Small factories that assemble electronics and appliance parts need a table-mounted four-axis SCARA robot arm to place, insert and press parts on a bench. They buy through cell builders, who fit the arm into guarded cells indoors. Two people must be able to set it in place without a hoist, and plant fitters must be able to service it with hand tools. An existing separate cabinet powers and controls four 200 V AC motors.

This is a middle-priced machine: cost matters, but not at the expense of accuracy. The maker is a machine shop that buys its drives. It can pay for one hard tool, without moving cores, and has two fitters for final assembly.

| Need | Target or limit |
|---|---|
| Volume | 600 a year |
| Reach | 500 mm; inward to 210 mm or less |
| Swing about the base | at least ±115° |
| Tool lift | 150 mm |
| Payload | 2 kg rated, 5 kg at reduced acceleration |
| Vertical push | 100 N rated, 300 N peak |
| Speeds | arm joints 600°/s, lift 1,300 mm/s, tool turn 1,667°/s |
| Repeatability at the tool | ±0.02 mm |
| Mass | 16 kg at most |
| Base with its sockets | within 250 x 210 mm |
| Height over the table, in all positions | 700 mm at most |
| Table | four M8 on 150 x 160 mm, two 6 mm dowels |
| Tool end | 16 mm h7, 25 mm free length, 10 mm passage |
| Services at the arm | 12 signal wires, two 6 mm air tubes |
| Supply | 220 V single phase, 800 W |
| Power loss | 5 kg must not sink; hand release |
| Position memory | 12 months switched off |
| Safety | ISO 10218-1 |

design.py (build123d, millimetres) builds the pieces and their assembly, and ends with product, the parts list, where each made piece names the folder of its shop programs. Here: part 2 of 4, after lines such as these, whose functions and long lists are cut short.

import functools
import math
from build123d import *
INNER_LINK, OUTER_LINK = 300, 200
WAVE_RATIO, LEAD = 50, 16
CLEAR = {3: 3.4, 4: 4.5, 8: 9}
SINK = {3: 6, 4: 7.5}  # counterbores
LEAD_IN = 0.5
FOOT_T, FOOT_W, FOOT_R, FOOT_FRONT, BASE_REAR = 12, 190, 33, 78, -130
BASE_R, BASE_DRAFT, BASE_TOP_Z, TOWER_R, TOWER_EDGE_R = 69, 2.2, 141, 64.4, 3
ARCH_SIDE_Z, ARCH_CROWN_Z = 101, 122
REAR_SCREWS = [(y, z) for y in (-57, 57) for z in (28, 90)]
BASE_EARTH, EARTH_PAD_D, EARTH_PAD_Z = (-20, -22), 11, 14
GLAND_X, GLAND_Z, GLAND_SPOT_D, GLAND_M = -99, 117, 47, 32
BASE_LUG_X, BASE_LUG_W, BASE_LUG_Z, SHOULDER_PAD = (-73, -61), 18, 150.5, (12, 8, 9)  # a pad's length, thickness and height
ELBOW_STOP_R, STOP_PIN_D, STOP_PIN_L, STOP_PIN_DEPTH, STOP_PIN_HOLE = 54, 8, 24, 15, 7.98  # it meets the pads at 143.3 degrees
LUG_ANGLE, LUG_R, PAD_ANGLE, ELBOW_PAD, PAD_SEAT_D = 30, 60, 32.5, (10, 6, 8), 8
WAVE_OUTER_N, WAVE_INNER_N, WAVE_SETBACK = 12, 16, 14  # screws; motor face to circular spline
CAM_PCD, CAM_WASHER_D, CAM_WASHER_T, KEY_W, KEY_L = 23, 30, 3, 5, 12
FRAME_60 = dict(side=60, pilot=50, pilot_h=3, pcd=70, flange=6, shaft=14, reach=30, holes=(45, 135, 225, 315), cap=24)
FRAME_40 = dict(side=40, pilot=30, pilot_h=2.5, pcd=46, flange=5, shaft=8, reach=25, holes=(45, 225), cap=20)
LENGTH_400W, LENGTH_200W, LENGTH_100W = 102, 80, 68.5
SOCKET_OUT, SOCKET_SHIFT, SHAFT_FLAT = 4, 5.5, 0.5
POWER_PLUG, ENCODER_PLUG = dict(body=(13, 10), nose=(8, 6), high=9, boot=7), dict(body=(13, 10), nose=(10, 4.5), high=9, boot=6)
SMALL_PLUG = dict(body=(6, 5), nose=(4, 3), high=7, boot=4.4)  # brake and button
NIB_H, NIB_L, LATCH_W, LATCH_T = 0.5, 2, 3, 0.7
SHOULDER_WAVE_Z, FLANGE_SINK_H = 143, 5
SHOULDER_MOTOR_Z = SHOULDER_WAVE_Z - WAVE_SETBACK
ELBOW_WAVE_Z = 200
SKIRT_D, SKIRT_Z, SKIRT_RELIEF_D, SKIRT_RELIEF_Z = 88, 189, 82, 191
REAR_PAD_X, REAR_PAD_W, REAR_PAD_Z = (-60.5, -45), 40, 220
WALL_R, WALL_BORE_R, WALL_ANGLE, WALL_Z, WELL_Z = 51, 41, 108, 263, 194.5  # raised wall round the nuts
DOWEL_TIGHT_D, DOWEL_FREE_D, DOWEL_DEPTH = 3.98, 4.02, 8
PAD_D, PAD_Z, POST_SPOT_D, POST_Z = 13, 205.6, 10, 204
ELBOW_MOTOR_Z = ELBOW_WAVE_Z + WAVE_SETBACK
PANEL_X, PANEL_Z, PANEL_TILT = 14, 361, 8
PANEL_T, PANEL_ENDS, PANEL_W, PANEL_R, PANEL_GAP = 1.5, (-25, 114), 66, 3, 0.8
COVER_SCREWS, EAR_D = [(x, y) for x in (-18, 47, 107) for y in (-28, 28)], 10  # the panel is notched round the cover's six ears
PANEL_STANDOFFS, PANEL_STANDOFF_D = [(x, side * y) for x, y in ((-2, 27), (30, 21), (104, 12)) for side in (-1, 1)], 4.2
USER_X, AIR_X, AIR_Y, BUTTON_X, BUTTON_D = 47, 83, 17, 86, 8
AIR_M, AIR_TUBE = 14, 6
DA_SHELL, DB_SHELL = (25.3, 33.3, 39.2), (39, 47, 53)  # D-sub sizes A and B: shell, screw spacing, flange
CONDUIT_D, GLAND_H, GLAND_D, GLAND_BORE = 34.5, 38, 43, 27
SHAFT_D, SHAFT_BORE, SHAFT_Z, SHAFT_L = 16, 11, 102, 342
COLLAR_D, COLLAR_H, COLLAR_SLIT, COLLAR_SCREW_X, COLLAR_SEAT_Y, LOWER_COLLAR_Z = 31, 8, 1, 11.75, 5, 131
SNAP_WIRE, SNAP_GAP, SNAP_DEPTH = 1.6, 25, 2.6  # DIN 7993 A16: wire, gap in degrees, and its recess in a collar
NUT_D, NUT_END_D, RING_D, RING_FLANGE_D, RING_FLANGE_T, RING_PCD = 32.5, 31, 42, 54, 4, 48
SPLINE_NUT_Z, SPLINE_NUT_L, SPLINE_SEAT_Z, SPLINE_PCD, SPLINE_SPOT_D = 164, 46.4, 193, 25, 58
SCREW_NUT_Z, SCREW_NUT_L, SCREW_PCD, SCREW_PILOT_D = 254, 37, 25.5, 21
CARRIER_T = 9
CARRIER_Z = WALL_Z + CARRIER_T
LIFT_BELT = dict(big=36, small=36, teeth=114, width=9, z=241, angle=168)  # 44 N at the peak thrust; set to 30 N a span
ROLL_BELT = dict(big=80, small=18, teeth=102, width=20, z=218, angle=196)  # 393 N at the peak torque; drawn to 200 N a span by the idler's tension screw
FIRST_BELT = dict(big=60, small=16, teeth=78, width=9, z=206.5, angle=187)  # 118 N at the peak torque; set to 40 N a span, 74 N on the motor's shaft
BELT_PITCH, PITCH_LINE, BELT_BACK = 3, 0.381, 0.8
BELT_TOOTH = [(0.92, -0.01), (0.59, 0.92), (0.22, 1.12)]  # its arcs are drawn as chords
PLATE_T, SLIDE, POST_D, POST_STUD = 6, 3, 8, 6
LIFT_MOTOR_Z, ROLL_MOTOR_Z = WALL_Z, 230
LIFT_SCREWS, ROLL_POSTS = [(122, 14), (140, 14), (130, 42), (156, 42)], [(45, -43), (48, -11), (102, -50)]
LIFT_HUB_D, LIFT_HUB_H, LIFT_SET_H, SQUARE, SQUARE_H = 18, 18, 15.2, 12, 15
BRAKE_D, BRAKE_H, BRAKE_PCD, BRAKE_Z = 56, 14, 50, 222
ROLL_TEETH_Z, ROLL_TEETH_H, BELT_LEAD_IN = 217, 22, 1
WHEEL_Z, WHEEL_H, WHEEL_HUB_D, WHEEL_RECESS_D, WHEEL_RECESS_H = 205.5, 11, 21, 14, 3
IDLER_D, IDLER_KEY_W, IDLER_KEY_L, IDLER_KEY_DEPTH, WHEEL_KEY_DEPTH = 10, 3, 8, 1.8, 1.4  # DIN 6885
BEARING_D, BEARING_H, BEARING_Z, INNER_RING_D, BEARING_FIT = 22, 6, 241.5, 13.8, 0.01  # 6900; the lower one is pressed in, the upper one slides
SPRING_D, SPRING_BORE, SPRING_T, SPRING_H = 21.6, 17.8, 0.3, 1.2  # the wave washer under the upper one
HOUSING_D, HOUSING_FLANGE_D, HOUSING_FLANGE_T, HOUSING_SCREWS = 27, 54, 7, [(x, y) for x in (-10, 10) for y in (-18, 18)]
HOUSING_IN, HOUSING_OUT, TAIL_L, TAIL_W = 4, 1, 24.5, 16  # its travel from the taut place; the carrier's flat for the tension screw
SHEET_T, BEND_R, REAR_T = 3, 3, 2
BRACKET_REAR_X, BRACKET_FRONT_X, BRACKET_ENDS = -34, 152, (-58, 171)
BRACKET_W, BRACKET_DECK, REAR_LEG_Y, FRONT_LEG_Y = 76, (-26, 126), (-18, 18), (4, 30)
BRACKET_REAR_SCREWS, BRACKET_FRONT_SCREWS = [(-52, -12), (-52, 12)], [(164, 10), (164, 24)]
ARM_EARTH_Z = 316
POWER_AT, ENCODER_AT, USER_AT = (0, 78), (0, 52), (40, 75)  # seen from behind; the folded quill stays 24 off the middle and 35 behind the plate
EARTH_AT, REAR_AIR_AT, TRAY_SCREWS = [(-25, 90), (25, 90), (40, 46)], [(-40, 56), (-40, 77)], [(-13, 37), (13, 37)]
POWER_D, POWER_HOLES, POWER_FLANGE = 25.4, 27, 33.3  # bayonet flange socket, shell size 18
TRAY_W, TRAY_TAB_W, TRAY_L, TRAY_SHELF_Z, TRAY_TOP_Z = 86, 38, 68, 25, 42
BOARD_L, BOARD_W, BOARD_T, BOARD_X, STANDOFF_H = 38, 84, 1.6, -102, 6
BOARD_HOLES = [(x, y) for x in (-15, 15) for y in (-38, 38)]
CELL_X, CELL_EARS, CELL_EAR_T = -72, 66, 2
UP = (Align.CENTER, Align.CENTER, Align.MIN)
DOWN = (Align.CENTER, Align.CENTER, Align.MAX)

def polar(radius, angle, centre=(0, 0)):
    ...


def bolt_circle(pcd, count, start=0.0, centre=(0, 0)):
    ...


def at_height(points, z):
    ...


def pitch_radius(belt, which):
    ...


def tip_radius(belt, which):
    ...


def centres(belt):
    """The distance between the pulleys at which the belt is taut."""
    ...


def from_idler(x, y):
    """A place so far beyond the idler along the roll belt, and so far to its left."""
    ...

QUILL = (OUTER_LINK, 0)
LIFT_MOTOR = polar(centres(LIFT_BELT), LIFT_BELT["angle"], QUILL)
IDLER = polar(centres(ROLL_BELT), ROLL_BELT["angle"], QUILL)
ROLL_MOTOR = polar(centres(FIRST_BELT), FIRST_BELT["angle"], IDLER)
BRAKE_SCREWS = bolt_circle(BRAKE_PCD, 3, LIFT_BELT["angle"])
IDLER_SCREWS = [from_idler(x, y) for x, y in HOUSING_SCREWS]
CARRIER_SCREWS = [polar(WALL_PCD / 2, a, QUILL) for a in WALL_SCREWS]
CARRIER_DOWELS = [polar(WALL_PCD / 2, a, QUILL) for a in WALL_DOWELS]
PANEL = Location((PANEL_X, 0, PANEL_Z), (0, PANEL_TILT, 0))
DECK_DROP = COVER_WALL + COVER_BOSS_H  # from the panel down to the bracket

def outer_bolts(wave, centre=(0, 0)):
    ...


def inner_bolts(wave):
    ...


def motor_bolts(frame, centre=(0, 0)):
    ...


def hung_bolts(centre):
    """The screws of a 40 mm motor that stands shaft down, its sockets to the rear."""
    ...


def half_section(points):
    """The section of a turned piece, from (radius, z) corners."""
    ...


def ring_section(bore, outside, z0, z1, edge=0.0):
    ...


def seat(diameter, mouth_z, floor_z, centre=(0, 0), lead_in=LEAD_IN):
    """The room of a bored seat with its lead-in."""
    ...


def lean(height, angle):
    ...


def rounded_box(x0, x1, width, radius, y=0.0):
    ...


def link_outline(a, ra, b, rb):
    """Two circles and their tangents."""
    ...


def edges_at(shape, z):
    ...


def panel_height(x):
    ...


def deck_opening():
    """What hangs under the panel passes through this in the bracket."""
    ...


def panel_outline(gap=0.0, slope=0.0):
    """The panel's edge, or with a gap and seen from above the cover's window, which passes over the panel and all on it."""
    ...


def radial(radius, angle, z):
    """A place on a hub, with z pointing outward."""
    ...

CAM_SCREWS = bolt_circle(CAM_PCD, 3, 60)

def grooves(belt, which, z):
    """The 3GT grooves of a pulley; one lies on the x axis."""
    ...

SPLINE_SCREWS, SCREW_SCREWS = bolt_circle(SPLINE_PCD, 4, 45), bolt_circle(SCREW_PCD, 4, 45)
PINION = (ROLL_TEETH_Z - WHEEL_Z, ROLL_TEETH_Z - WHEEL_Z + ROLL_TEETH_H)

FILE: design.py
HOUSING_H = CARRIER_Z + HOUSING_FLANGE_T - BEARING_Z
IDLER_L, PINION_TIP = BEARING_Z + HOUSING_H - 0.5 - WHEEL_Z, tip_radius(ROLL_BELT, "small")
IDLER_END, IDLER_TAP_H = WHEEL_RECESS_H + 0.2, 12  # both ends stop short of their washers
IDLER_KEY = Location((IDLER_D / 2 - IDLER_KEY_DEPTH, 0, IDLER_END + IDLER_KEY_L / 2), (0, 90, 0))


def idler_section(stock=0.0):
    r = IDLER_D / 2
    return [(r - 0.41, IDLER_END), (r - 0.01, IDLER_END + 0.4), (r - 0.01, PINION[0]), (PINION_TIP, PINION[0]), (PINION_TIP, PINION[1]), (r + stock, PINION[1]),
            (r + stock, IDLER_L - 0.4 - stock), (r - 0.4, IDLER_L)]


def make_idler_shaft():
    with BuildPart() as shaft:
        revolve(half_section([(0, IDLER_END), *idler_section(), (0, IDLER_L)]), Axis.Z)
        extrude(grooves(ROLL_BELT, "small", PINION[0]), amount=ROLL_TEETH_H, mode=Mode.SUBTRACT)
        with BuildSketch(Plane(IDLER_KEY)):  # the keyway runs out at the end
            with Locations((IDLER_KEY_W / 2, 0)):
                SlotOverall(IDLER_KEY_L + IDLER_KEY_W, IDLER_KEY_W)
        extrude(amount=IDLER_KEY_W, mode=Mode.SUBTRACT)
        with Locations((0, 0, IDLER_END), (0, 0, IDLER_L)):
            Hole(2, IDLER_TAP_H)
    return shaft.part


WHEEL_TIP = tip_radius(FIRST_BELT, "big")
WHEEL_OUTSIDE = [(WHEEL_TIP - BELT_LEAD_IN, 0), (WHEEL_TIP, BELT_LEAD_IN), (WHEEL_TIP, WHEEL_H), (WHEEL_HUB_D / 2, WHEEL_H), (WHEEL_HUB_D / 2, PINION[0])]
WHEEL_INSIDE = [(IDLER_D / 2, PINION[0]), (IDLER_D / 2, WHEEL_RECESS_H), (WHEEL_RECESS_D / 2, WHEEL_RECESS_H), (WHEEL_RECESS_D / 2, 0)]


def make_idler_wheel():
    """A key drives it, and the end screw clamps it against the pinion."""
    with BuildPart() as wheel:
        revolve(half_section(WHEEL_OUTSIDE + WHEEL_INSIDE), Axis.Z)
        extrude(grooves(FIRST_BELT, "big", 0), amount=WHEEL_H, mode=Mode.SUBTRACT)
        Box(IDLER_D / 2 + WHEEL_KEY_DEPTH, IDLER_KEY_W, PINION[0], align=(Align.MIN, Align.CENTER, Align.MIN), mode=Mode.SUBTRACT)
    return wheel.part


HOUSING_BARREL_H, HOUSING_BORE = HOUSING_H - HOUSING_FLANGE_T, 17
HOUSING_OUTSIDE = [(HOUSING_D / 2 - LEAD_IN, 0), (HOUSING_D / 2, LEAD_IN), (HOUSING_D / 2, HOUSING_BARREL_H), (HOUSING_FLANGE_D / 2, HOUSING_BARREL_H),
                   (HOUSING_FLANGE_D / 2, HOUSING_H - 0.3), (HOUSING_FLANGE_D / 2 - 0.3, HOUSING_H)]
HOUSING_TRAVEL, HOUSING_SHIFT, TENSION_Z = HOUSING_IN + HOUSING_OUT, (HOUSING_IN - HOUSING_OUT) / 2, WALL_Z + CARRIER_T / 2
HOUSING_SLOTS = [(x + HOUSING_SHIFT, y) for x, y in HOUSING_SCREWS]


def bearing_seat(diameter, depth):
    return [(diameter / 2 + 0.3, 0), (diameter / 2, 0.3), (diameter / 2, depth), (HOUSING_BORE / 2, depth)]


LOWER_SEAT = bearing_seat(BEARING_D - BEARING_FIT, BEARING_H)
UPPER_SEAT = [(r, HOUSING_H - z) for r, z in bearing_seat(BEARING_D + 2 * BEARING_FIT, BEARING_H + SPRING_H)]


def make_idler_housing():
    with BuildPart() as housing:
        revolve(half_section(HOUSING_OUTSIDE + UPPER_SEAT + LOWER_SEAT[::-1]), Axis.Z)
        with BuildSketch(Plane.XY.offset(HOUSING_BARREL_H)):
            with Locations(HOUSING_SLOTS):
                SlotCenterToCenter(HOUSING_TRAVEL, CLEAR[4])
        extrude(amount=HOUSING_FLANGE_T, mode=Mode.SUBTRACT)
        with Locations(radial(HOUSING_D / 2, 0, TENSION_Z - BEARING_Z)):
            Hole(2, HOUSING_D / 2)
    return housing.part


SPACER_D, SPACER_BORE, SPACER_H = 13, 10.1, HOUSING_H - 2 * BEARING_H
BELT_WASHER_H = BEARING_Z - ROLL_TEETH_Z - ROLL_TEETH_H
BELT_WASHER_OUTSIDE = [(WHEEL_HUB_D / 2, 0), (WHEEL_HUB_D / 2, 1.2), (SPACER_D / 2, 1.2), (SPACER_D / 2, BELT_WASHER_H)]


def make_idler_spacer():
    with BuildPart() as spacer:
        revolve(half_section(ring_section(SPACER_BORE, SPACER_D, 0, SPACER_H)), Axis.Z)
    return spacer.part


def make_belt_washer():
    with BuildPart() as washer:
        revolve(half_section(BELT_WASHER_OUTSIDE + [(SPACER_BORE / 2, BELT_WASHER_H), (SPACER_BORE / 2, 0)]), Axis.Z)
    return washer.part


POST_H = ROLL_MOTOR_Z - PLATE_T - POST_Z
POST_RELIEF_D, POST_RELIEF_H, POST_FLATS, POST_FLAT_Z, POST_TAP_H = 3, 1.5, 7, (13, 19), 12


def make_roll_post():
    """Brass, to lead the motor's heat into the frame."""
    with BuildPart() as post:
        revolve(half_section([(0, -POST_STUD), (1.5, -POST_STUD), (2, 0.5 - POST_STUD), (2, -POST_RELIEF_H), (POST_RELIEF_D / 2, -POST_RELIEF_H),
                              (POST_RELIEF_D / 2, 0), (POST_D / 2, 0), (POST_D / 2, POST_H), (0, POST_H)]), Axis.Z)
        with Locations([radial(POST_FLATS / 2, a, sum(POST_FLAT_Z) / 2) for a in (0, 180)]):  # for a 7 mm spanner, which swings above the frame's lip
            Box(POST_FLAT_Z[1] - POST_FLAT_Z[0], POST_D, 1, align=UP, mode=Mode.SUBTRACT)
        with Locations((0, 0, POST_H)):
            Hole(2, POST_TAP_H)
    return post.part


RECESS_R = (SHAFT_D + SNAP_WIRE) / 2 + 0.05
COLLAR_OUTSIDE = ring_section(0, COLLAR_D, 0, COLLAR_H, 0.3)[1:5]
COLLAR_RECESS = [(RECESS_R + 0.3, 0), (RECESS_R, 0.3), (RECESS_R, SNAP_DEPTH), (SHAFT_D / 2, SNAP_DEPTH)]
COLLAR_INSIDE = [(r, COLLAR_H - z) for r, z in COLLAR_RECESS] + COLLAR_RECESS[::-1]
SNAP_Z = (LOWER_COLLAR_Z + SNAP_DEPTH - SNAP_WIRE / 2, SHAFT_Z + SHAFT_L - SNAP_DEPTH + SNAP_WIRE / 2)
COLLAR_SCREW = Location((COLLAR_SCREW_X, COLLAR_SEAT_Y, COLLAR_H / 2), (-90, 0, 0))


def make_stop_collar():
    """A snap ring in the shaft takes the blow; the recess keeps the ring in its groove."""
    with BuildPart() as collar:
        revolve(half_section(COLLAR_OUTSIDE + COLLAR_INSIDE), Axis.Z)
        Box(COLLAR_D, COLLAR_SLIT, COLLAR_H, align=(Align.MIN, Align.CENTER, Align.MIN), mode=Mode.SUBTRACT)
        with Locations(COLLAR_SCREW):
            Cylinder(SINK[3] / 2, COLLAR_D, align=UP, mode=Mode.SUBTRACT)
            Hole(CLEAR[3] / 2, COLLAR_SEAT_Y)
            Hole(1.5, COLLAR_D)
    return collar.part


# Milled and laser-cut pieces; x from the elbow

CARRIER_WAY_W, CARRIER_RING_D, CARRIER_REAR_X = HOUSING_D + 0.5, RING_D + 0.2, 123  # the ring is tightened once the shaft has been run through its stroke
CARRIER_RING_SCREWS, CARRIER_WAY = bolt_circle(RING_PCD, 6, 30, QUILL), from_idler(-HOUSING_SHIFT, 0)
TENSION = Location((*IDLER, 0)) * radial(TAIL_L, ROLL_BELT["angle"], TENSION_Z)


def carrier_outline():
    with BuildSketch() as outline:
        with BuildLine():
            Polyline((OUTER_LINK, WALL_R), (CARRIER_REAR_X, WALL_R), from_idler(TAIL_L, -TAIL_W / 2), from_idler(TAIL_L, TAIL_W / 2), (CARRIER_REAR_X, -WALL_R), (OUTER_LINK, -WALL_R))
            ThreePointArc((OUTER_LINK, -WALL_R), (OUTER_LINK + WALL_R, 0), (OUTER_LINK, WALL_R))
        make_face()
        fillet(outline.vertices().filter_by(lambda v: v.X < OUTER_LINK - 1), 6)
    return outline.sketch


def make_nut_carrier():
    """It carries screw nut, lift motor and idler, and leads the motor's heat into the frame's wall."""
    with BuildPart() as carrier:
        extrude(carrier_outline(), amount=CARRIER_T, dir=(0, 0, 1))
        add(seat(CARRIER_RING_D, CARRIER_T, -1, QUILL), mode=Mode.SUBTRACT)
        with BuildSketch():
            with Locations(CARRIER_WAY):
                SlotCenterToCenter(HOUSING_TRAVEL, CARRIER_WAY_W, rotation=ROLL_BELT["angle"])
            with Locations(LIFT_SCREWS):
                SlotCenterToCenter(SLIDE, CLEAR[4], rotation=LIFT_BELT["angle"])
        extrude(amount=CARRIER_T, mode=Mode.SUBTRACT)
        with Locations(CARRIER_SCREWS):
            Hole(CLEAR[4] / 2, CARRIER_T)
        with Locations(CARRIER_DOWELS):
            Hole(DOWEL_FREE_D / 2, CARRIER_T)
        with Locations(IDLER_SCREWS + BRACKET_FRONT_SCREWS):
            Hole(2, CARRIER_T)
        with Locations(CARRIER_RING_SCREWS):
            Hole(1.5, CARRIER_T)
        with Locations(Pos(0, 0, -WALL_Z) * TENSION):
            Hole(CLEAR[4] / 2, TAIL_L)
    return carrier.part


LIFT_PLATE = [(55, 22), (66, 2), (86, -4.5), (100, -4.5), (112, 2), (148, 6), (163, 34), (163, 49), (63, 49), (55, 38)]
ROLL_PLATE = [(36, -50), (88, -50), (94, -56), (110, -56), (110, -45), (97, -34), (97, -7), (66, -7), (62, -4.5), (39, -4.5)]
PLATE_R, PILOT_PLAY = 3, 0.3
LIFT_TAPS = {4: hung_bolts(LIFT_MOTOR) + LIFT_SCREWS, 3: bolt_circle(BRAKE_PCD, 3, LIFT_BELT["angle"], LIFT_MOTOR)}
ROLL_TAPS = {4: hung_bolts(ROLL_MOTOR)}


def motor_plate_blank(corners, motor, slots=()):
    with BuildSketch() as blank:
        Polygon(*corners, align=None)
        fillet(blank.vertices(), PLATE_R)
        with Locations(motor):
            Circle((FRAME_40["pilot"] + PILOT_PLAY) / 2, mode=Mode.SUBTRACT)
        for place in slots:
            with Locations(place):
                SlotCenterToCenter(SLIDE, CLEAR[4], rotation=FIRST_BELT["angle"], mode=Mode.SUBTRACT)
    return blank.sketch


def motor_plate(blank, taps):
    with BuildPart() as plate:
        extrude(blank, amount=PLATE_T)
        for thread, places in taps.items():
            with Locations(places):
                Hole(thread / 2, PLATE_T)
    return plate.part


def make_lift_motor_plate():
    return motor_plate(motor_plate_blank(LIFT_PLATE, LIFT_MOTOR), LIFT_TAPS)


def make_roll_motor_plate():
    return motor_plate(motor_plate_blank(ROLL_PLATE, ROLL_MOTOR, ROLL_POSTS), ROLL_TAPS)


def deck_height(x):
    return panel_height(x) - (DECK_DROP + SHEET_T / 2) / math.cos(math.radians(PANEL_TILT))


BRACKET_LINE = [(BRACKET_ENDS[0], REAR_PAD_Z + SHEET_T / 2), (BRACKET_REAR_X, REAR_PAD_Z + SHEET_T / 2), (BRACKET_REAR_X, deck_height(BRACKET_REAR_X)),
                (BRACKET_FRONT_X, deck_height(BRACKET_FRONT_X)), (BRACKET_FRONT_X, CARRIER_Z + SHEET_T / 2), (BRACKET_ENDS[1], CARRIER_Z + SHEET_T / 2)]
BRACKET_CHAMFER = 8
ARM_EARTH = Location((BRACKET_REAR_X + SHEET_T / 2, 0, ARM_EARTH_Z), (0, 90, 0))


def bent_strip(line):
    """The side view of sheet that is bent along this middle line."""
    with BuildSketch(Plane.XZ) as strip:
        with BuildLine():
            FilletPolyline(*line, radius=BEND_R + SHEET_T / 2)
        trace(line_width=SHEET_T)
    return strip.sketch


def bracket_plan(rear=-200, front=250):
    """The bracket's outline, in the panel's coordinates."""
    a, b, w, c = *BRACKET_DECK, BRACKET_W / 2, BRACKET_CHAMFER
    return [(rear, REAR_LEG_Y[0]), (a - 2 * c, REAR_LEG_Y[0]), (a + c / 2, -w), (b - c - 4, -w), (b - 4, c - w), (b - 4, FRONT_LEG_Y[0]), (front, FRONT_LEG_Y[0]),
            (front, FRONT_LEG_Y[1]), (b - 4, FRONT_LEG_Y[1]), (b - c - 4, w), (a + c / 2, w), (a - 2 * c, REAR_LEG_Y[1]), (rear, REAR_LEG_Y[1])]


def make_panel_bracket():
    plan = [((PANEL * Location((x, y, -DECK_DROP - SHEET_T / 2))).position.X, y) for x, y in bracket_plan()]
    with BuildPart() as bracket:
        extrude(bent_strip(BRACKET_LINE), amount=BRACKET_W / 2 + 1, both=True)
        with BuildSketch(Plane.XY.offset(REAR_PAD_Z - 1)):
            Polygon(*plan, align=None)
        extrude(amount=200, mode=Mode.INTERSECT)
        extrude(Plane(PANEL) * deck_opening(), amount=-15, mode=Mode.SUBTRACT)
        with Locations(PANEL), Locations(COVER_SCREWS):
            Hole(1.5, 15)
        with Locations(PANEL), Locations(PANEL_STANDOFFS):
            Hole(CLEAR[3] / 2, 15)
        with Locations(at_height(BRACKET_REAR_SCREWS, REAR_PAD_Z) + at_height(BRACKET_FRONT_SCREWS, CARRIER_Z) + [ARM_EARTH]):
            Hole(CLEAR[4] / 2, 5)
    return bracket.part


D_SUB_W, D_SUB_PLAY = 8.4, 0.5


def d_corners(shell, play=0.0):
    """The D of a D-sub's shell: its ends lean by 10 degrees."""
    a, b = shell[0] / 2 + play, D_SUB_W / 2 + play
    return [(lean(b, 10) - a, -b), (a - lean(b, 10), -b), (a + lean(b, 10), b), (-a - lean(b, 10), b)]


def d_outline_of(shell, play=0.0):
    with BuildSketch() as outline:
        Polygon(*d_corners(shell, play), align=None)
        fillet(outline.vertices(), 2.5 + play)
    return outline.sketch


def d_cutout(shell):
    with BuildSketch() as cutout:
        add(d_outline_of(shell, D_SUB_PLAY))
        with GridLocations(shell[1], 0, 2, 1):
            Circle(1.6)
    return cutout.sketch


def user_panel_blank():
    with BuildSketch() as blank:
        add(panel_outline())
        Circle(GLAND_M / 2 + 0.25, mode=Mode.SUBTRACT)
        with Locations(PANEL_STANDOFFS):
            Circle(PANEL_STANDOFF_D / 2, mode=Mode.SUBTRACT)
        with Locations((AIR_X, -AIR_Y), (AIR_X, AIR_Y)):
            Circle(AIR_M / 2 + 0.2, mode=Mode.SUBTRACT)
        with Locations((BUTTON_X, 0)):
            Circle(BUTTON_D / 2 + 0.1, mode=Mode.SUBTRACT)
        with Locations((USER_X, 0)):
            add(d_cutout(DA_SHELL), mode=Mode.SUBTRACT)
    return blank.sketch


def make_user_panel():
    with BuildPart() as panel:
        extrude(user_panel_blank(), amount=PANEL_T)
    return panel.part


REAR_PLATE_Z = FOOT_T + 1.5
POWER_SCREWS = bolt_circle(POWER_HOLES * math.sqrt(2), 4, 45, POWER_AT)


def rear_plate_blank():
    """Seen from behind; its edge follows the base's rear face."""
    low, high = (BASE_R - 0.5 - lean(z - FOOT_T, BASE_DRAFT) for z in (REAR_PLATE_Z, ARCH_SIDE_Z))
    with BuildSketch() as blank:
        with BuildLine():
            Polyline((-high, ARCH_SIDE_Z - 0.5), (-low, REAR_PLATE_Z), (low, REAR_PLATE_Z), (high, ARCH_SIDE_Z - 0.5))
            ThreePointArc((high, ARCH_SIDE_Z - 0.5), (0, ARCH_CROWN_Z - 0.5), (-high, ARCH_SIDE_Z - 0.5))
        make_face()
        fillet(blank.vertices(), 2)
        with Locations(REAR_SCREWS + EARTH_AT):
            Circle(CLEAR[4] / 2, mode=Mode.SUBTRACT)
        with Locations(TRAY_SCREWS + POWER_SCREWS):
            Circle(CLEAR[3] / 2, mode=Mode.SUBTRACT)
        with Locations(POWER_AT):
            Circle(POWER_D / 2 + 0.2, mode=Mode.SUBTRACT)
        with Locations(REAR_AIR_AT):
            Circle(AIR_M / 2 + 0.2, mode=Mode.SUBTRACT)
        for place, shell, angle in ((ENCODER_AT, DB_SHELL, 0), (USER_AT, DA_SHELL, 90)):
            with Locations(place):
                add(d_cutout(shell), rotation=angle, mode=Mode.SUBTRACT)
    return blank.sketch


def make_rear_plate():
    with BuildPart() as plate:
        extrude(rear_plate_blank(), amount=REAR_T)
    return plate.part


TRAY_TAPS = [(BOARD_X - BASE_REAR + x, y) for x, y in BOARD_HOLES] + [(CELL_X - BASE_REAR, side * CELL_EARS / 2) for side in (-1, 1)]
TRAY_H, TRAY_NECK = TRAY_TOP_Z - TRAY_SHELF_Z, 7


def make_battery_tray():
    with BuildPart() as tray:
        extrude(bent_strip([(SHEET_T / 2, TRAY_H), (SHEET_T / 2, SHEET_T / 2), (TRAY_NECK + 1, SHEET_T / 2)]), amount=TRAY_TAB_W / 2, both=True)
        extrude(rounded_box(TRAY_NECK, TRAY_L, TRAY_W, 3), amount=SHEET_T)
        with Locations(TRAY_TAPS):
            Hole(1.5, SHEET_T)
        with Locations(Plane.YZ), Locations([(y, z - TRAY_SHELF_Z) for y, z in TRAY_SCREWS]):
            Hole(1.5, SHEET_T)
    return tray.part


def make_battery_board():
    with BuildPart() as board:
        with BuildSketch():
            Rectangle(BOARD_L, BOARD_W)
            with Locations(BOARD_HOLES):
                Circle(1.6, mode=Mode.SUBTRACT)
        extrude(amount=BOARD_T)
    return board.part


# Bought: strain wave units. The circular spline's face lies on z = 0, and the motor below it.

CAM_Z, CAM_H, SPLINE_H, HAT_T, SEAL_H = 2, 8, 10, 3, 0.75


def race_z(wave):
    return wave["length"] - (wave["ring"] + HAT_T) / 2


def seal_groove(bore, z0, z1):
    return half_section(ring_section(bore - 0.4, bore + 2.4, z0, z1))


def circular_spline(wave):
    with BuildPart() as spline:
        revolve(half_section(ring_section(wave["cam"] + 2.2, wave["pilot"], 0, SPLINE_H, 0.3)), Axis.Z)
        revolve(seal_groove(wave["seals"][0], 0, SEAL_H), Axis.Z, mode=Mode.SUBTRACT)
        with Locations(inner_bolts(wave)):
            Hole(1.5, SPLINE_H)
    return spline.part


def roller_inner_ring(wave):
    a, b, z, top = wave["cam"] / 2 + 2.5, wave["pilot"] / 2, race_z(wave), wave["length"] - HAT_T - 1
    with BuildPart() as ring:
        revolve(half_section([(a, SPLINE_H), (b, SPLINE_H), (b, z - 3), (b - 3, z), (b, z + 3), (b, top), (a, top)]), Axis.Z)
    return ring.part


def roller_outer_ring(wave):
    a, b, z, low, top = wave["pilot"] / 2 + 0.05, wave["od"] / 2, race_z(wave), wave["length"] - wave["ring"], wave["length"] - HAT_T
    with BuildPart() as ring:
        revolve(half_section([(a, low), (b, low), (b, top), (a, top), (a, z + 3), (a - 3, z), (a, z - 3)]), Axis.Z)
        with Locations(at_height(outer_bolts(wave), top)):
            Hole(1.5 if wave["tapped"] else 1.75, wave["ring"])
    return ring.part


def flexspline(wave):
    a, b, top = wave["cam"] / 2 + 0.05, wave["od"] / 2, wave["length"]
    hub = wave["pilot"] / 2 + 0.5
    with BuildPart() as hat:
        revolve(half_section([(a, 1), (a + 1, 1), (a + 1, SPLINE_H), (a + 0.6, SPLINE_H + 1), (a + 0.6, top - 2.4), (a + 1.4, top - 1.6), (hub, top - 1.6), (hub, top - HAT_T),
                              (b, top - HAT_T), (b, top - 0.3), (b - 0.3, top), (hub, top), (hub, top - 1), (a + 1.2, top - 1), (a, top - 2.2)]), Axis.Z)
        revolve(seal_groove(wave["seals"][1], top - SEAL_H, top), Axis.Z, mode=Mode.SUBTRACT)
        with Locations(at_height(outer_bolts(wave), top)):
            Hole(1.75, HAT_T)
    return hat.part


CAM_TOP = FRAME_60["reach"] - WAVE_SETBACK

def wave_generator(wave):
    bore, hub, rim = FRAME_60["shaft"] / 2, CAM_WASHER_D / 2, wave["cam"] / 2
    with BuildPart() as cam:
        revolve(half_section([(bore, CAM_Z), (rim - 0.4, CAM_Z), (rim, CAM_Z + 0.4), (rim, CAM_Z + CAM_H - 0.4), (rim - 0.4, CAM_Z + CAM_H), (hub, CAM_Z + CAM_H),
                              (hub, CAM_TOP), (bore, CAM_TOP)]), Axis.Z)
        revolve(half_section(ring_section(2 * rim - 8.5, 2 * rim - 2.5, CAM_Z + CAM_H - 1, CAM_Z + CAM_H)), Axis.Z, mode=Mode.SUBTRACT)  # gap of its thin bearing
        Box(bore + 2.3, KEY_W, CAM_TOP, align=(Align.MIN, Align.CENTER, Align.MIN), mode=Mode.SUBTRACT)  # DIN 6885 keyway
        with Locations(at_height(CAM_SCREWS, CAM_TOP)):
            Hole(1.5, 9)
    return cam.part


def o_ring(bore, cord=1):
    with BuildPart() as ring:
        Torus((bore + cord) / 2, cord / 2)
    return ring.part


# Bought: servo motors. The flange's face lies on z = 0, and the shaft points up.

def sockets(frame, length):
    """Where the power and the encoder plug sit, with z pointing out of the motor's +x side."""
    return [Location((frame["side"] / 2 + SOCKET_OUT, y, z), (0, 90, 0)) for y, z in
            ((-SOCKET_SHIFT, frame["cap"] + 10 - length), (SOCKET_SHIFT, frame["cap"] / 2 - length))]


def plug_nose(kind, play=0.0):
    a, b = (size / 2 - play for size in kind["nose"])
    with BuildSketch() as nose:
        Polygon((-a, -b), (a, -b), (a, b / 2), (a - b / 2, b), (-a, b), align=None)  # one corner keys it
    return nose.sketch


def plug_socket(kind, depth):
    """Its mouth lies on z = 0; the plug's latch snaps over the nib."""
    with BuildPart() as socket:
        Box(*kind["body"], depth, align=DOWN)
        extrude(plug_nose(kind), amount=-SOCKET_OUT + 0.2, mode=Mode.SUBTRACT)
        with BuildSketch(Plane.YZ):
            side = kind["body"][1] / 2
            Polygon((side, -0.3), (side, -NIB_L), (side + NIB_H, -NIB_L), align=None)
        extrude(amount=LATCH_W / 2, both=True)
    return socket.part


def motor_stator(frame, length):
    side, body, socket = frame["side"], length - frame["cap"], sockets(frame, length)[0]
    with BuildPart() as stator:
        with BuildSketch():
            RectangleRounded(side, side, side / 10)
        extrude(amount=-body)
        Cylinder(frame["pilot"] / 2, frame["pilot_h"], align=UP)
        with BuildSketch(Plane.XY.offset(-frame["flange"])):  # room for the screws
            with PolarLocations(frame["pcd"] / 2 + 5, 4, 45):
                SlotCenterToCenter(10, 8.5)
        extrude(amount=-body, mode=Mode.SUBTRACT)
        with Locations(motor_bolts(frame)):
            Hole(CLEAR[4] / 2, frame["flange"])
        with Locations((0, 0, -frame["flange"] - 3)):
            Cylinder(side * 0.26 + 0.4, body - 2 * frame["flange"] - 6, align=DOWN, mode=Mode.SUBTRACT)
        Hole(frame["shaft"] / 2 + 0.05, length)
        add(socket * plug_socket(POWER_PLUG, SOCKET_OUT + 1))
    return stator.part


KEY_Z = FRAME_60["reach"] - 1 - KEY_L / 2


def key_outline():
    with BuildSketch(Plane.YZ.offset(FRAME_60["shaft"] / 2 - 3)) as outline:
        with Locations((0, KEY_Z)):
            SlotOverall(KEY_L, KEY_W, rotation=90)
    return outline.sketch


def motor_rotor(frame, length):
    r, drum, rear, front = frame["shaft"] / 2, frame["side"] * 0.26, frame["cap"] - length + frame["flange"] + 3.5, -frame["flange"] - 3.5
    tail, tip = frame["cap"] - length - 8, frame["reach"]
    with BuildPart() as rotor:
        revolve(half_section([(0, tail), (r, tail), (r, rear), (drum, rear), (drum, front), (r, front), (r, tip - 0.5), (r - 0.5, tip), (0, tip)]), Axis.Z)
        if frame is FRAME_60:
            extrude(key_outline(), amount=KEY_W, mode=Mode.SUBTRACT)
            with Locations((0, 0, tip)):
                Hole(2, 11)
        else:
            with Locations([radial(r - SHAFT_FLAT, a, tip - 10.5) for a in (0, 270)]):
                Box(21.5, 2 * r, 1, align=UP, mode=Mode.SUBTRACT)
    return rotor.part


def motor_encoder(frame, length):
    side, socket = frame["side"], sockets(frame, length)[1]
    with BuildPart() as encoder:
        with BuildSketch(Plane.XY.offset(-length)) as outline:
            Rectangle(side, side)
            chamfer(outline.vertices(), side + 6 - frame["pcd"] * math.sqrt(0.5))
        extrude(amount=frame["cap"])
        chamfer(edges_at(encoder, -length), 1.5)
        with Locations((0, 0, frame["cap"] - length)):
            Hole(frame["shaft"] / 2 + 0.3, 8.5)
        add(socket * plug_socket(ENCODER_PLUG, SOCKET_OUT + 6))
    return encoder.part


def make_key():
    with BuildPart() as key:
        extrude(key_outline(), amount=KEY_W)
    return key.part


def make_wheel_key():
    with BuildPart() as key:
        with BuildSketch():
            SlotOverall(IDLER_KEY_L, IDLER_KEY_W)
        extrude(amount=IDLER_KEY_W)
    return key.part


BOOT_L, ANGLED_BOOT_L = 2, 9


def latching_plug(kind, angled=False):
    high, side = kind["high"], kind["body"][1] / 2
    arm, hook = side + NIB_H + 0.05, -NIB_L - 0.05
    with BuildPart() as plug:
        with BuildSketch():
            RectangleRounded(*kind["body"], 1)
        extrude(amount=high)
        extrude(plug_nose(kind, 0.04), amount=-SOCKET_OUT + 0.5)
        with Locations(Location((0, 0, high / 2), (0, 90, 0)) if angled else Location((0, 0, high))):
            Cylinder(kind["boot"] / 2, ANGLED_BOOT_L if angled else BOOT_L, align=UP)
        with BuildSketch(Plane.YZ):
            Polygon((side, high), (side, high - 1.5), (arm, high - 1.5), (arm, hook), (side + 0.05, hook), (arm, hook - 1.2), (arm + LATCH_T, hook - 1.2), (arm + LATCH_T, high), align=None)
        extrude(amount=LATCH_W / 2, both=True)
    return plug.part


# Bought: the ball screw spline

def make_screw_spline_shaft():
    """16 h7 at the tool's end, with a flat for the tool's clamp hub; the raceway runs out at the top."""
    r, start = SHAFT_D / 2, LOWER_COLLAR_Z + COLLAR_H + 1.5 - SHAFT_Z
    with BuildSketch(Plane.XZ) as raceway:
        with Locations((r + 0.35, 0)):
            Circle(1.3)
    turn = Solid.sweep(raceway.sketch.face(), Wire([Edge.make_helix(LEAD, LEAD, r + 0.35)]), is_frenet=True).rotate(Axis.Z, 200)
    with BuildPart() as shaft:
        revolve(half_section(ring_section(SHAFT_BORE, SHAFT_D, 0, SHAFT_L, 0.5)), Axis.Z)
        for k in range(math.ceil((SHAFT_L - start - 6) / LEAD)):
            add(turn.translate((0, 0, start + 8 + k * LEAD)), mode=Mode.SUBTRACT)
        with PolarLocations(r + 0.6, 4, 35):
            Cylinder(1.1, SHAFT_L, align=UP, mode=Mode.SUBTRACT)
        with Locations([(0, 0, z - SHAFT_Z) for z in SNAP_Z]):
            Torus(r, SNAP_WIRE / 2 + 0.01, mode=Mode.SUBTRACT)
        with Locations(radial(r - 1, 80, 14)):
            Box(10, SHAFT_D, 2, align=UP, mode=Mode.SUBTRACT)
    return shaft.part


NUT_BORE_R, RACE_R = SHAFT_D / 2 + 0.03, NUT_D / 2 + 1.5
SPLINE_RING = (15, SPLINE_SEAT_Z + RING_FLANGE_T - SPLINE_NUT_Z)
SCREW_RING = (6, CARRIER_Z + RING_FLANGE_T - SCREW_NUT_Z)


def nut_body(ring):
    return [(NUT_D / 2, ring[0] + 4), (RACE_R, ring[0] + 5.5), (RACE_R, ring[1] - 5.5), (NUT_D / 2, ring[1] - 4)]


def make_spline_nut():
    with BuildPart() as nut:
        revolve(half_section([(NUT_BORE_R, 0), (NUT_END_D / 2, 0), (NUT_END_D / 2, SPLINE_RING[0]), (NUT_D / 2, SPLINE_RING[0]), *nut_body(SPLINE_RING),
                              (NUT_D / 2, SPLINE_NUT_L - 0.4), (NUT_D / 2 - 0.4, SPLINE_NUT_L), (NUT_BORE_R, SPLINE_NUT_L)]), Axis.Z)
        with Locations(at_height(SPLINE_SCREWS, SPLINE_NUT_L)):
            Hole(1.5, 8)
    return nut.part


def make_screw_nut():
    with BuildPart() as nut:
        revolve(half_section([(NUT_BORE_R, 2.5), (SCREW_PILOT_D / 2, 2.5), (SCREW_PILOT_D / 2, 0), (NUT_D / 2, 0), *nut_body(SCREW_RING),
                              (NUT_D / 2, SCREW_NUT_L), (NUT_BORE_R, SCREW_NUT_L)]), Axis.Z)
        with Locations(SCREW_SCREWS):
            Hole(1.5, 8)
    return nut.part


def nut_ring(ring):
    (low, top), a = ring, NUT_D / 2 + 0.05
    with BuildPart() as part:
        revolve(half_section([(a, low), (RING_D / 2 - 0.4, low), (RING_D / 2, low + 0.4), (RING_D / 2, top - RING_FLANGE_T), (RING_FLANGE_D / 2, top - RING_FLANGE_T),
                              (RING_FLANGE_D / 2, top), (a, top), *[(r + 0.05, z) for r, z in nut_body(ring)[::-1]]]), Axis.Z)
        with Locations(at_height(bolt_circle(RING_PCD, 6), top)):
            Hole(CLEAR[3] / 2, RING_FLANGE_T)
    return part.part


def make_snap_ring():
    with BuildPart() as ring:
        Torus(SHAFT_D / 2, SNAP_WIRE / 2, major_angle=360 - SNAP_GAP, rotation=(0, 0, SNAP_GAP / 2))
    return ring.part


def make_wave_washer():
    wave = (SPRING_H - SPRING_T) / 2
    rims = [Edge.make_spline([(*polar(d / 2, a), wave + wave * math.cos(math.radians(3 * a))) for a in range(0, 360, 10)], periodic=True) for d in (SPRING_BORE, SPRING_D)]
    with BuildPart() as washer:
        extrude(Face.make_surface_from_curves(*rims), amount=SPRING_T, dir=(0, 0, 1))
    return washer.part


def stop_pad(size):
    """Its glued face lies on y = 0."""
    with BuildPart() as pad:
        Box(*size, align=(Align.CENTER, Align.MIN, Align.MIN))
    return pad.part


def tube(bore, outside, height):
    with BuildPart() as part:
        revolve(half_section(ring_section(bore, outside, 0, height)), Axis.Z)
    return part.part


# Bought: belts, the roll motor's pulley, the brake

def on_belt(belt, s, h):
    """The point s along the loop from the far side of the big pulley, h outside the pitch line; the small pulley lies on +x."""
    r1, r2, c, length = pitch_radius(belt, "big"), pitch_radius(belt, "small"), centres(belt), belt["teeth"] * BELT_PITCH
    s %= length
    if s > length / 2:
        x, y = on_belt(belt, length - s, h)
        return x, -y
    a = math.asin((r1 - r2) / c)
    wrap, run = r1 * (math.pi / 2 + a), c * math.cos(a)
    if s < wrap:
        return -(r1 + h) * math.cos(s / r1), (r1 + h) * math.sin(s / r1)
    if s < wrap + run:
        return (r1 + h) * math.sin(a) + (s - wrap) * math.cos(a), (r1 + h) * math.cos(a) - (s - wrap) * math.sin(a)
    t = (length / 2 - s) / r2
    return c + (r2 + h) * math.cos(t), (r2 + h) * math.sin(t)


def timing_belt(belt):
    def corner(s, half, depth):
        """A tooth keeps its width where the belt bends."""
        h = -PITCH_LINE - depth
        return on_belt(belt, s + half * 2 / math.dist(on_belt(belt, s - 1, h), on_belt(belt, s + 1, h)), h)

    tooth = [(-half, depth) for half, depth in BELT_TOOTH] + BELT_TOOTH[::-1]
    with BuildPart() as part:
        with BuildSketch():
            add(link_outline((0, 0), pitch_radius(belt, "big") + BELT_BACK, (centres(belt), 0), pitch_radius(belt, "small") + BELT_BACK))
            Polygon(*[corner(k * BELT_PITCH, *point) for k in range(belt["teeth"]) for point in tooth][::-1], align=None, mode=Mode.SUBTRACT)
        extrude(amount=belt["width"], dir=(0, 0, 1))
    return part.part


ROLL_PULLEY_Z, ROLL_PULLEY_D, ROLL_PULLEY_H, ROLL_PULLEY_TEETH_H, ROLL_SET_H = FIRST_BELT["z"] - 1.5, 18, 19, 10, 15.5


def make_roll_motor_pulley():
    tip, r, top = tip_radius(FIRST_BELT, "small"), ROLL_PULLEY_D / 2, ROLL_PULLEY_TEETH_H + 1
    with BuildPart() as pulley:
        revolve(half_section([(4, 0), (r, 0), (r, 1), (tip, 1), (tip, top), (r, top), (r, ROLL_PULLEY_H), (4, ROLL_PULLEY_H)]), Axis.Z)
        extrude(grooves(FIRST_BELT, "small", 1), amount=ROLL_PULLEY_TEETH_H, mode=Mode.SUBTRACT)
        with Locations([radial(r, a, ROLL_SET_H) for a in (0, 90)]):
            Hole(1.5, 6)
    return pulley.part


BRAKE_DISC, BRAKE_SOCKET = (9, 12), radial(BRAKE_D / 2 + SOCKET_OUT, 180, 3.5)


def make_brake_body():
    """Coil, springs, armature and cover plate."""
    r, (low, top) = BRAKE_D / 2, BRAKE_DISC
    with BuildPart() as brake:
        revolve(half_section([(9.5, 0), (r, 0), (r, BRAKE_H), (9.5, BRAKE_H), (9.5, top + 0.05), (21, top + 0.05), (21, low - 0.05), (9.5, low - 0.05)]), Axis.Z)
        revolve(half_section(ring_section(BRAKE_D - 1.5, BRAKE_D + 1, low - 2, low - 1.6)), Axis.Z, mode=Mode.SUBTRACT)
        with Locations(BRAKE_SCREWS):
            Hole(CLEAR[3] / 2, BRAKE_H)
        add(BRAKE_SOCKET * plug_socket(SMALL_PLUG, SOCKET_OUT + 1))
    return brake.part


def make_brake_disc():
    with BuildPart() as disc:
        with BuildSketch(Plane.XY.offset(BRAKE_DISC[0])):
            Circle(20.5)
            Rectangle(SQUARE + 0.06, SQUARE + 0.06, mode=Mode.SUBTRACT)
        extrude(amount=BRAKE_DISC[1] - BRAKE_DISC[0])
    return disc.part


# Bought: fittings and connectors. Each bears on its panel at z = 0, with z pointing outward.

def hexagon(across, z=0.0):
    with BuildSketch(Plane.XY.offset(z)) as outline:
        RegularPolygon(across / 2, 6, major_radius=False)
    return outline.sketch


GLAND_THREAD_H, GLAND_HEX_H, GLAND_SEAT_H = 11, 11, 16


def swivel_journal(play=0.0):
    """The corners of the beaded neck on which the conduit's socket turns, from the hexagon up."""
    neck, bead = GLAND_BORE / 2 + 2 + play, GLAND_BORE / 2 + 3.2 + play
    return [(neck, GLAND_HEX_H + play), (neck, GLAND_HEX_H + 2 - play), (bead, GLAND_HEX_H + 2 - play), (bead, GLAND_SEAT_H - 1.5 + play), (GLAND_BORE / 2, GLAND_SEAT_H - 1.5 + play)]


def make_conduit_fitting():
    with BuildPart() as fitting:
        revolve(half_section([(GLAND_BORE / 2, -GLAND_THREAD_H), (GLAND_M / 2, -GLAND_THREAD_H), (GLAND_M / 2, 0), (19, 0), (19, GLAND_HEX_H), *swivel_journal()]), Axis.Z)
        with BuildSketch():
            RegularPolygon(19.5, 6, major_radius=False, rotation=30)
            Circle(GLAND_M / 2 + 1, mode=Mode.SUBTRACT)
        extrude(amount=GLAND_HEX_H)
    return fitting.part


def make_conduit_swivel():
    r, play = GLAND_D / 2, 0.1
    with BuildPart() as fitting:
        revolve(half_section([(r - 2.5, GLAND_HEX_H + play), (r - 2.5, 12), (r, 13.5), (r, GLAND_H - 6), (r - 2, GLAND_H - 5), (r - 2, GLAND_H - 2.5), (r, GLAND_H - 2.5), (r, GLAND_H),
                              (CONDUIT_D / 2 + 0.2, GLAND_H), (CONDUIT_D / 2 + 0.2, GLAND_SEAT_H), (GLAND_BORE / 2, GLAND_SEAT_H), *swivel_journal(play)[::-1]]), Axis.Z)
        with Locations([radial(r, a, 21.5) for a in (-90, 30, 150)]):  # windows of the latches that grip the conduit
            Box(11, 12, 3.6, mode=Mode.SUBTRACT)
            with Locations((-1.5, 0, -2)):
                Box(6, 9, 1.4, align=UP)
        with Locations([radial(r - 0.5, a + b, 22) for a in (-30, 90, 210) for b in (-22, 0, 22)]):  # grip ribs
            Box(16, 1.6, 2)
    return fitting.part


# Each cable's place across the conduit (toward the inside of the arch, to the side) and its diameter; the air tubes part the power cables from the encoders'
LANE_R, INSERT_D, INSERT_H, INSERT_SLIT, USER_SLIT_ANGLE = 9.7, 27.5, 8, 0.2, 206
LANES = {name: (*polar(LANE_R, angle), d) for name, angle, d in (
    ("lift", 0, 5), ("elbow", 34, 5), ("brake", 62, 3), ("air 1", 93, AIR_TUBE), ("elbow encoder", 128, 4), ("lift encoder", 157, 4), ("button", 190, 2.5),
    ("roll encoder", 226, 4), ("air 2", 262, AIR_TUBE), ("earth", 294, 2.5), ("roll", 324, 5))} | {"user": (0, 0, 6)}


def make_cable_insert():
    """The cables are laid in through its slits with their plugs on. The fitting's neck squeezes it onto them, so that no pull reaches a plug."""
    with BuildPart() as insert:
        Cylinder(INSERT_D / 2, INSERT_H)
        for x, y, d in LANES.values():
            with Locations(Location((x, y), math.degrees(math.atan2(y, x)) if x or y else USER_SLIT_ANGLE)):
                Hole(d / 2)
                Box(INSERT_D, INSERT_SLIT, INSERT_H, align=(Align.MIN, Align.CENTER, Align.CENTER), mode=Mode.SUBTRACT)
    return insert.part


def hex_nut(thread, across, height):
    with BuildPart() as nut:
        extrude(hexagon(across), amount=height)
        Hole(thread / 2, height)
    return nut.part


AIR_H, AIR_ELBOW_Z, AIR_ELBOW_L = 13, -10, 17


def air_fitting(angled):
    """A bulkhead union, or an elbow whose inner tube leaves along -x."""
    with BuildPart() as fitting:
        revolve(half_section([(0, AIR_ELBOW_Z - 5), (5.5, AIR_ELBOW_Z - 5), (5.5, -1), (AIR_M / 2, -1), (AIR_M / 2, AIR_H - 2), (5, AIR_H + 1), (0, AIR_H + 1)]), Axis.Z)
        extrude(hexagon(16), amount=-3.5)
        if angled:
            with Locations(Location((0, 0, AIR_ELBOW_Z), (0, -90, 0))):
                Cylinder(5.25, AIR_ELBOW_L, align=UP)
                Cylinder(2, AIR_ELBOW_L, align=UP, mode=Mode.SUBTRACT)
                with Locations((0, 0, AIR_ELBOW_L)):
                    Hole(AIR_TUBE / 2, 8)
        else:
            with Locations((0, 0, AIR_ELBOW_Z - 5)):
                Hole(AIR_TUBE / 2, 8)
        with Locations((0, 0, AIR_H + 1)):
            Hole(2.05, AIR_H + 3.5 - AIR_ELBOW_Z)
            Hole(4, 5)
        revolve(half_section(ring_section(7, 9.2, AIR_H - 4, AIR_H - 1.5)), Axis.Z, mode=Mode.SUBTRACT)
    return fitting.part


def make_release_collar():
    with BuildPart() as collar:
        revolve(half_section([(AIR_TUBE / 2, AIR_H - 3), (4.5, AIR_H - 3), (4.5, AIR_H - 1.5), (4, AIR_H - 1.5), (4, AIR_H + 2.5), (6.2, AIR_H + 2.5), (6.2, AIR_H + 4), (AIR_TUBE / 2, AIR_H + 4)]), Axis.Z)
    return collar.part


D_SUB_BACK = 9


def d_sub(shell, pins):
    """Fitted from behind, with tapped holes in its flange."""
    pitch, rows = pins
    with BuildPart() as socket:
        extrude(rounded_box(-shell[2] / 2, shell[2] / 2, 12.5, 1.2), amount=-3)
        extrude(d_outline_of(shell), amount=6)
        extrude(rounded_box(-shell[0] / 2, shell[0] / 2, 10.5, 2), amount=-D_SUB_BACK)
        extrude(d_outline_of(shell, -0.6).translate((0, 0, 6)), amount=-1, mode=Mode.SUBTRACT)
        for count, x, y in rows:
            with Locations((x, y, 5)), GridLocations(pitch, 0, count, 1):
                Hole(0.5, 3)
        with GridLocations(shell[1], 0, 2, 1):
            Hole(1.5, 3)
    return socket.part


def standoff(across, height, stud):
    with BuildPart() as part:
        extrude(hexagon(across), amount=height)
        Cylinder(1.5, stud, align=DOWN)
        with Locations((0, 0, height)):
            Hole(1.5, height - 0.8)
    return part.part


POWER_FLANGE_T, POWER_BACK = 2.5, 9


def make_power_socket():
    with BuildPart() as socket:
        extrude(rounded_box(-POWER_FLANGE / 2, POWER_FLANGE / 2, POWER_FLANGE, 3), amount=POWER_FLANGE_T)
        revolve(half_section([(0, -POWER_BACK), (POWER_D / 2, -POWER_BACK), (POWER_D / 2, 1), (14.3, 1), (14.3, 14), (12.6, 14), (12.6, 4), (0, 4)]), Axis.Z)
        with Locations(at_height(bolt_circle(19.5, 14, 180 / 14) + bolt_circle(10.5, 8) + [(0, 0)], 4)):
            Cylinder(0.8, 7, align=UP)
        with Locations((12.6, 0, 4)):  # key
            Box(2, 1.6, 9, align=UP)
        with Locations([radial(14.1, a, 10.5) for a in (0, 120, 240)]):  # bayonet pins
            Cylinder(1, 1.6, align=UP)
        with Locations(bolt_circle(POWER_HOLES * math.sqrt(2), 4, 45)):
            Hole(1.6, POWER_FLANGE_T)
    return socket.part


BUTTON_BACK = 12
BUTTON_SOCKET = Location((0, 0, -BUTTON_BACK - SOCKET_OUT), (180, 0, 0))


def make_release_button():
    with BuildPart() as button:
        revolve(half_section([(0, -BUTTON_BACK), (BUTTON_D / 2, -BUTTON_BACK), (BUTTON_D / 2, 0), (5, 0), (5, 1.5), (3.2, 2), (3.2, 4), (2.5, 4.6), (0, 4.6)]), Axis.Z)
        add(BUTTON_SOCKET * plug_socket(SMALL_PLUG, SOCKET_OUT + 1))
    return button.part


TAG_T, TAG_Y, TAG_H, TAG_R, NUT_4_H = 0.8, 8, 11, 2.2, 3.2
LOCK_WASHER, LOCK_WASHER_T = {3: (3.1, 6.2), 4: (4.1, 7.6)}, {3: 0.8, 4: 0.9}  # DIN 127 B: bore and outside, thickness


def make_earth_terminal():
    with BuildPart() as terminal:
        with BuildSketch():
            Circle(4)
            Rectangle(4, TAG_Y, align=(Align.CENTER, Align.MIN))
            Circle(2.15, mode=Mode.SUBTRACT)
        extrude(amount=TAG_T)
        with Locations((0, TAG_Y)):
            Cylinder(TAG_R, TAG_H, align=UP)
    return terminal.part


def lock_washer(thread):
    """Drawn pressed flat."""
    with BuildPart() as washer:
        revolve(half_section(ring_section(*LOCK_WASHER[thread], 0, LOCK_WASHER_T[thread])), Axis.Z, 350)
    return washer.part


TIE_W, TIE_T, TIE_Z, TIE_LEAD = 3.6, 1.2, 252, (FRAME_60["side"] / 2 + 1.6, 18)


def make_cable_tie():
    """It runs round the elbow motor and over the brake lead."""
    a, b, (x, y) = FRAME_60["side"] / 2, FRAME_60["side"] / 2 - 6, TIE_LEAD
    corners = [(b, a), (-b, a), (-a, b), (-a, -b), (-b, -a), (b, -a), (a, -b), (x + 1.6, y - 1), (x + 1.6, y + 1), (a, b)]
    with BuildPart() as tie:
        with BuildSketch():
            inside = Polygon(*corners, align=None)
            offset(amount=TIE_T)
            add(inside, mode=Mode.SUBTRACT)
        extrude(amount=TIE_W / 2, both=True)
        with Locations((0, -a - 2.3)):
            Box(6.4, 4.6, 6.2)
    return tie.part


CELL_D, CELL_L, CELL_Z = 14.3, 50.3, 8.7


def make_cell_holder():
    with BuildPart() as holder:
        extrude(rounded_box(-8.5, 8.5, CELL_EARS + 8, 3), amount=CELL_EAR_T)
        Box(17, CELL_L + 6, CELL_Z + 2.8, align=UP)
        with Locations(Location((0, 0, CELL_Z), (90, 0, 0))):
            Cylinder(CELL_D / 2, CELL_L, mode=Mode.SUBTRACT)
        with GridLocations(0, CELL_EARS, 1, 2):
            Hole(1.6, CELL_EAR_T)
    return holder.part


def make_cell():
    with BuildPart() as cell:
        revolve(half_section([(0, 0), (CELL_D / 2, 0), (CELL_D / 2, CELL_L - 1.2), (2.5, CELL_L - 1.2), (2.5, CELL_L), (0, CELL_L)]), Axis.Z)
    return cell.part


# Bought: screws and pins

CAP_HEAD = {3: (5.5, 2.5), 4: (7, 3), 10: (16, 8)}  # ISO 4762: head, key
BUTTON_HEAD = {3: (5.7, 1.65, 2), 4: (7.6, 2.2, 2.5)}  # ISO 7380: head, height, key


def shank(d, length):
    return [(0, -length), (0.38 * d, -length), (d / 2, 0.12 * d - length), (d / 2, 0)]


@functools.cache
def cap_screw(d, length):
    head, key = CAP_HEAD[d]
    with BuildPart() as screw:
        revolve(half_section(shank(d, length) + [(head / 2, 0), (head / 2, 0.9 * d), (0.45 * head, d), (0, d)]), Axis.Z)
        extrude(hexagon(key, d), amount=-0.55 * d, mode=Mode.SUBTRACT)
    return screw.part


@functools.cache
def button_screw(d, length):
    head, high, key = BUTTON_HEAD[d]
    with BuildPart() as screw:
        with BuildSketch(Plane.XZ):
            with BuildLine():
                Polyline((0.22 * head, high), (0, high), *shank(d, length), (head / 2, 0), (head / 2, 0.15 * high))
                RadiusArc((head / 2, 0.15 * high), (0.22 * head, high), -0.6 * head)
            make_face()
        revolve(axis=Axis.Z)
        extrude(hexagon(key, high), amount=-0.65 * high, mode=Mode.SUBTRACT)
    return screw.part


SET_SCREW_L, DOWEL_L = 5, 16


def make_set_screw():
    with BuildPart() as screw:
        revolve(half_section(shank(3, SET_SCREW_L) + [(0, 0)]), Axis.Z)
        extrude(hexagon(1.5), amount=-2, mode=Mode.SUBTRACT)
    return screw.part


def dowel_pin(d, length):
    with BuildPart() as dowel:
        Cylinder(d / 2, length, align=UP)
        chamfer(dowel.edges().filter_by(GeomType.CIRCLE), d / 10)
    return dowel.part


# Where things sit

def on(frame, points, z):
    return [frame * Location((x, y, z)) for x, y in points]


def under(frame, points, z):
    """Places for screws that go in from below."""
    return [frame * Location((x, y, z), (180, 0, 0)) for x, y in points]


def axis_at(point, z, angle=0.0):
    return ELBOW * Location((*point, z), (0, 0, angle))


TABLE, ELBOW = Location(), Location((INNER_LINK, 0, 0))
SHOULDER_WAVE = Location((0, 0, SHOULDER_WAVE_Z))
SHOULDER_CAM, SHOULDER_MOTOR = Location((0, 0, SHOULDER_WAVE_Z), (0, 0, 180)), Location((0, 0, SHOULDER_MOTOR_Z), (0, 0, 180))
ELBOW_WAVE = axis_at((0, 0), ELBOW_WAVE_Z) * Rotation(180, 0, 0)
ELBOW_CAM, ELBOW_MOTOR = (axis_at((0, 0), z, 90) * Rotation(180, 0, 0) for z in (ELBOW_WAVE_Z, ELBOW_MOTOR_Z))
LIFT_STATOR, ROLL_STATOR = (axis_at(p, z) * Rotation(0, 180, 0) for p, z in ((LIFT_MOTOR, LIFT_MOTOR_Z), (ROLL_MOTOR, ROLL_MOTOR_Z)))
LIFT_AXIS, ROLL_AXIS = axis_at(LIFT_MOTOR, 0, LIFT_BELT["angle"]), axis_at(ROLL_MOTOR, 0, FIRST_BELT["angle"])
SCREW_AXIS, SPLINE_AXIS, IDLER_AXIS = axis_at(QUILL, 0, LIFT_BELT["angle"]), axis_at(QUILL, 0, ROLL_BELT["angle"]), axis_at(IDLER, 0, ROLL_BELT["angle"])
QUILL_AXIS, BRAKE_AXIS = axis_at(QUILL, 0), axis_at(LIFT_MOTOR, 0)
COLLARS = [axis_at(QUILL, z) for z in (LOWER_COLLAR_Z, SHAFT_Z + SHAFT_L - COLLAR_H)]
TOP = ELBOW * PANEL
REAR = Plane((BASE_REAR, 0, 0), x_dir=(0, -1, 0), z_dir=(-1, 0, 0)).location
TRAY = Location((BASE_REAR, 0, TRAY_SHELF_Z))
BOARD, HOLDER = Location((BOARD_X, 0, TRAY_SHELF_Z + SHEET_T + STANDOFF_H)), Location((CELL_X, 0, TRAY_SHELF_Z + SHEET_T))
GLANDS = [Location((GLAND_X, 0, GLAND_Z)), TOP * Pos(0, 0, PANEL_T)]
AIR_PORTS = on(REAR, REAR_AIR_AT, 0) + [TOP * Pos(AIR_X, side * AIR_Y, 0) for side in (1, -1)]
USER_PORTS, ENCODER_PORT = [REAR * Location((*USER_AT, 0), (0, 0, 90)), TOP * Pos(USER_X, 0, 0)], REAR * Pos(*ENCODER_AT, 0)
POWER_PORT = REAR * Pos(*POWER_AT, REAR_T)
EARTH_STUDS = [REAR * Location((*p, 0), (0, 180, angle)) for p, angle in zip(EARTH_AT, (180, 180, -90))] + [ELBOW * ARM_EARTH]
TAGS = [stud * Pos(0, 0, NUT_4_H) for stud in EARTH_STUDS] + [Location((*BASE_EARTH, EARTH_PAD_Z), (0, 0, 90))]  # to the base, from the socket, to the arm; in the arm, in the base
BUTTON, BRAKE = TOP * Pos(BUTTON_X, 0, PANEL_T), BRAKE_AXIS * Pos(0, 0, BRAKE_Z)
MOTORS = [(SHOULDER_MOTOR, FRAME_60, LENGTH_400W), (LIFT_STATOR, FRAME_40, LENGTH_100W), (ELBOW_MOTOR, FRAME_60, LENGTH_200W), (ROLL_STATOR, FRAME_40, LENGTH_100W)]
POWER_PLUGS, ENCODER_PLUGS = ([place * sockets(frame, length)[k] for place, frame, length in MOTORS] for k in (0, 1))  # two straight, two angled
SMALL_PLUGS = [BRAKE * BRAKE_SOCKET, BUTTON * BUTTON_SOCKET]
SHOULDER_PADS = [Location((sum(BASE_LUG_X) / 2, side * BASE_LUG_W / 2, BASE_TOP_Z), (0, 0, 90 - side * 90)) for side in (1, -1)]
ELBOW_PADS = [axis_at((0, 0), SKIRT_Z + 0.5, side * PAD_ANGLE) * Location((ELBOW_STOP_R, -side * ELBOW_PAD[1], 0), (0, 0, 90 - side * 90)) for side in (1, -1)]
WHEEL_AXIS, HOUSING_TOP_Z = IDLER_AXIS * Pos(0, 0, WHEEL_Z), BEARING_Z + HOUSING_H
FLAT_R, WASHER_T, END_WASHER_T = FRAME_40["shaft"] / 2 - SHAFT_FLAT, 0.8, 1

# The harness

BOARD_PLUG_H, BOARD_OUT_X, BOARD_IN_X, BOARD_OUT_Y = 8, 9, -10, (-26.25, -8.75, 8.75, 26.25)  # the board's sockets
BOARD_IN_Y, BOARD_CELL_Y = -12, 24
ARCH = [(-82, 233), (-52, 328), (-9, 417), (54, 501), (136, 553), (190, 558), (240, 541), (278, 510), (303, 474), (317.5, 438)]  # the conduit's middle line


def spot(place, x=0.0, y=0.0, z=0.0):
    return (place * Pos(x, y, z)).position
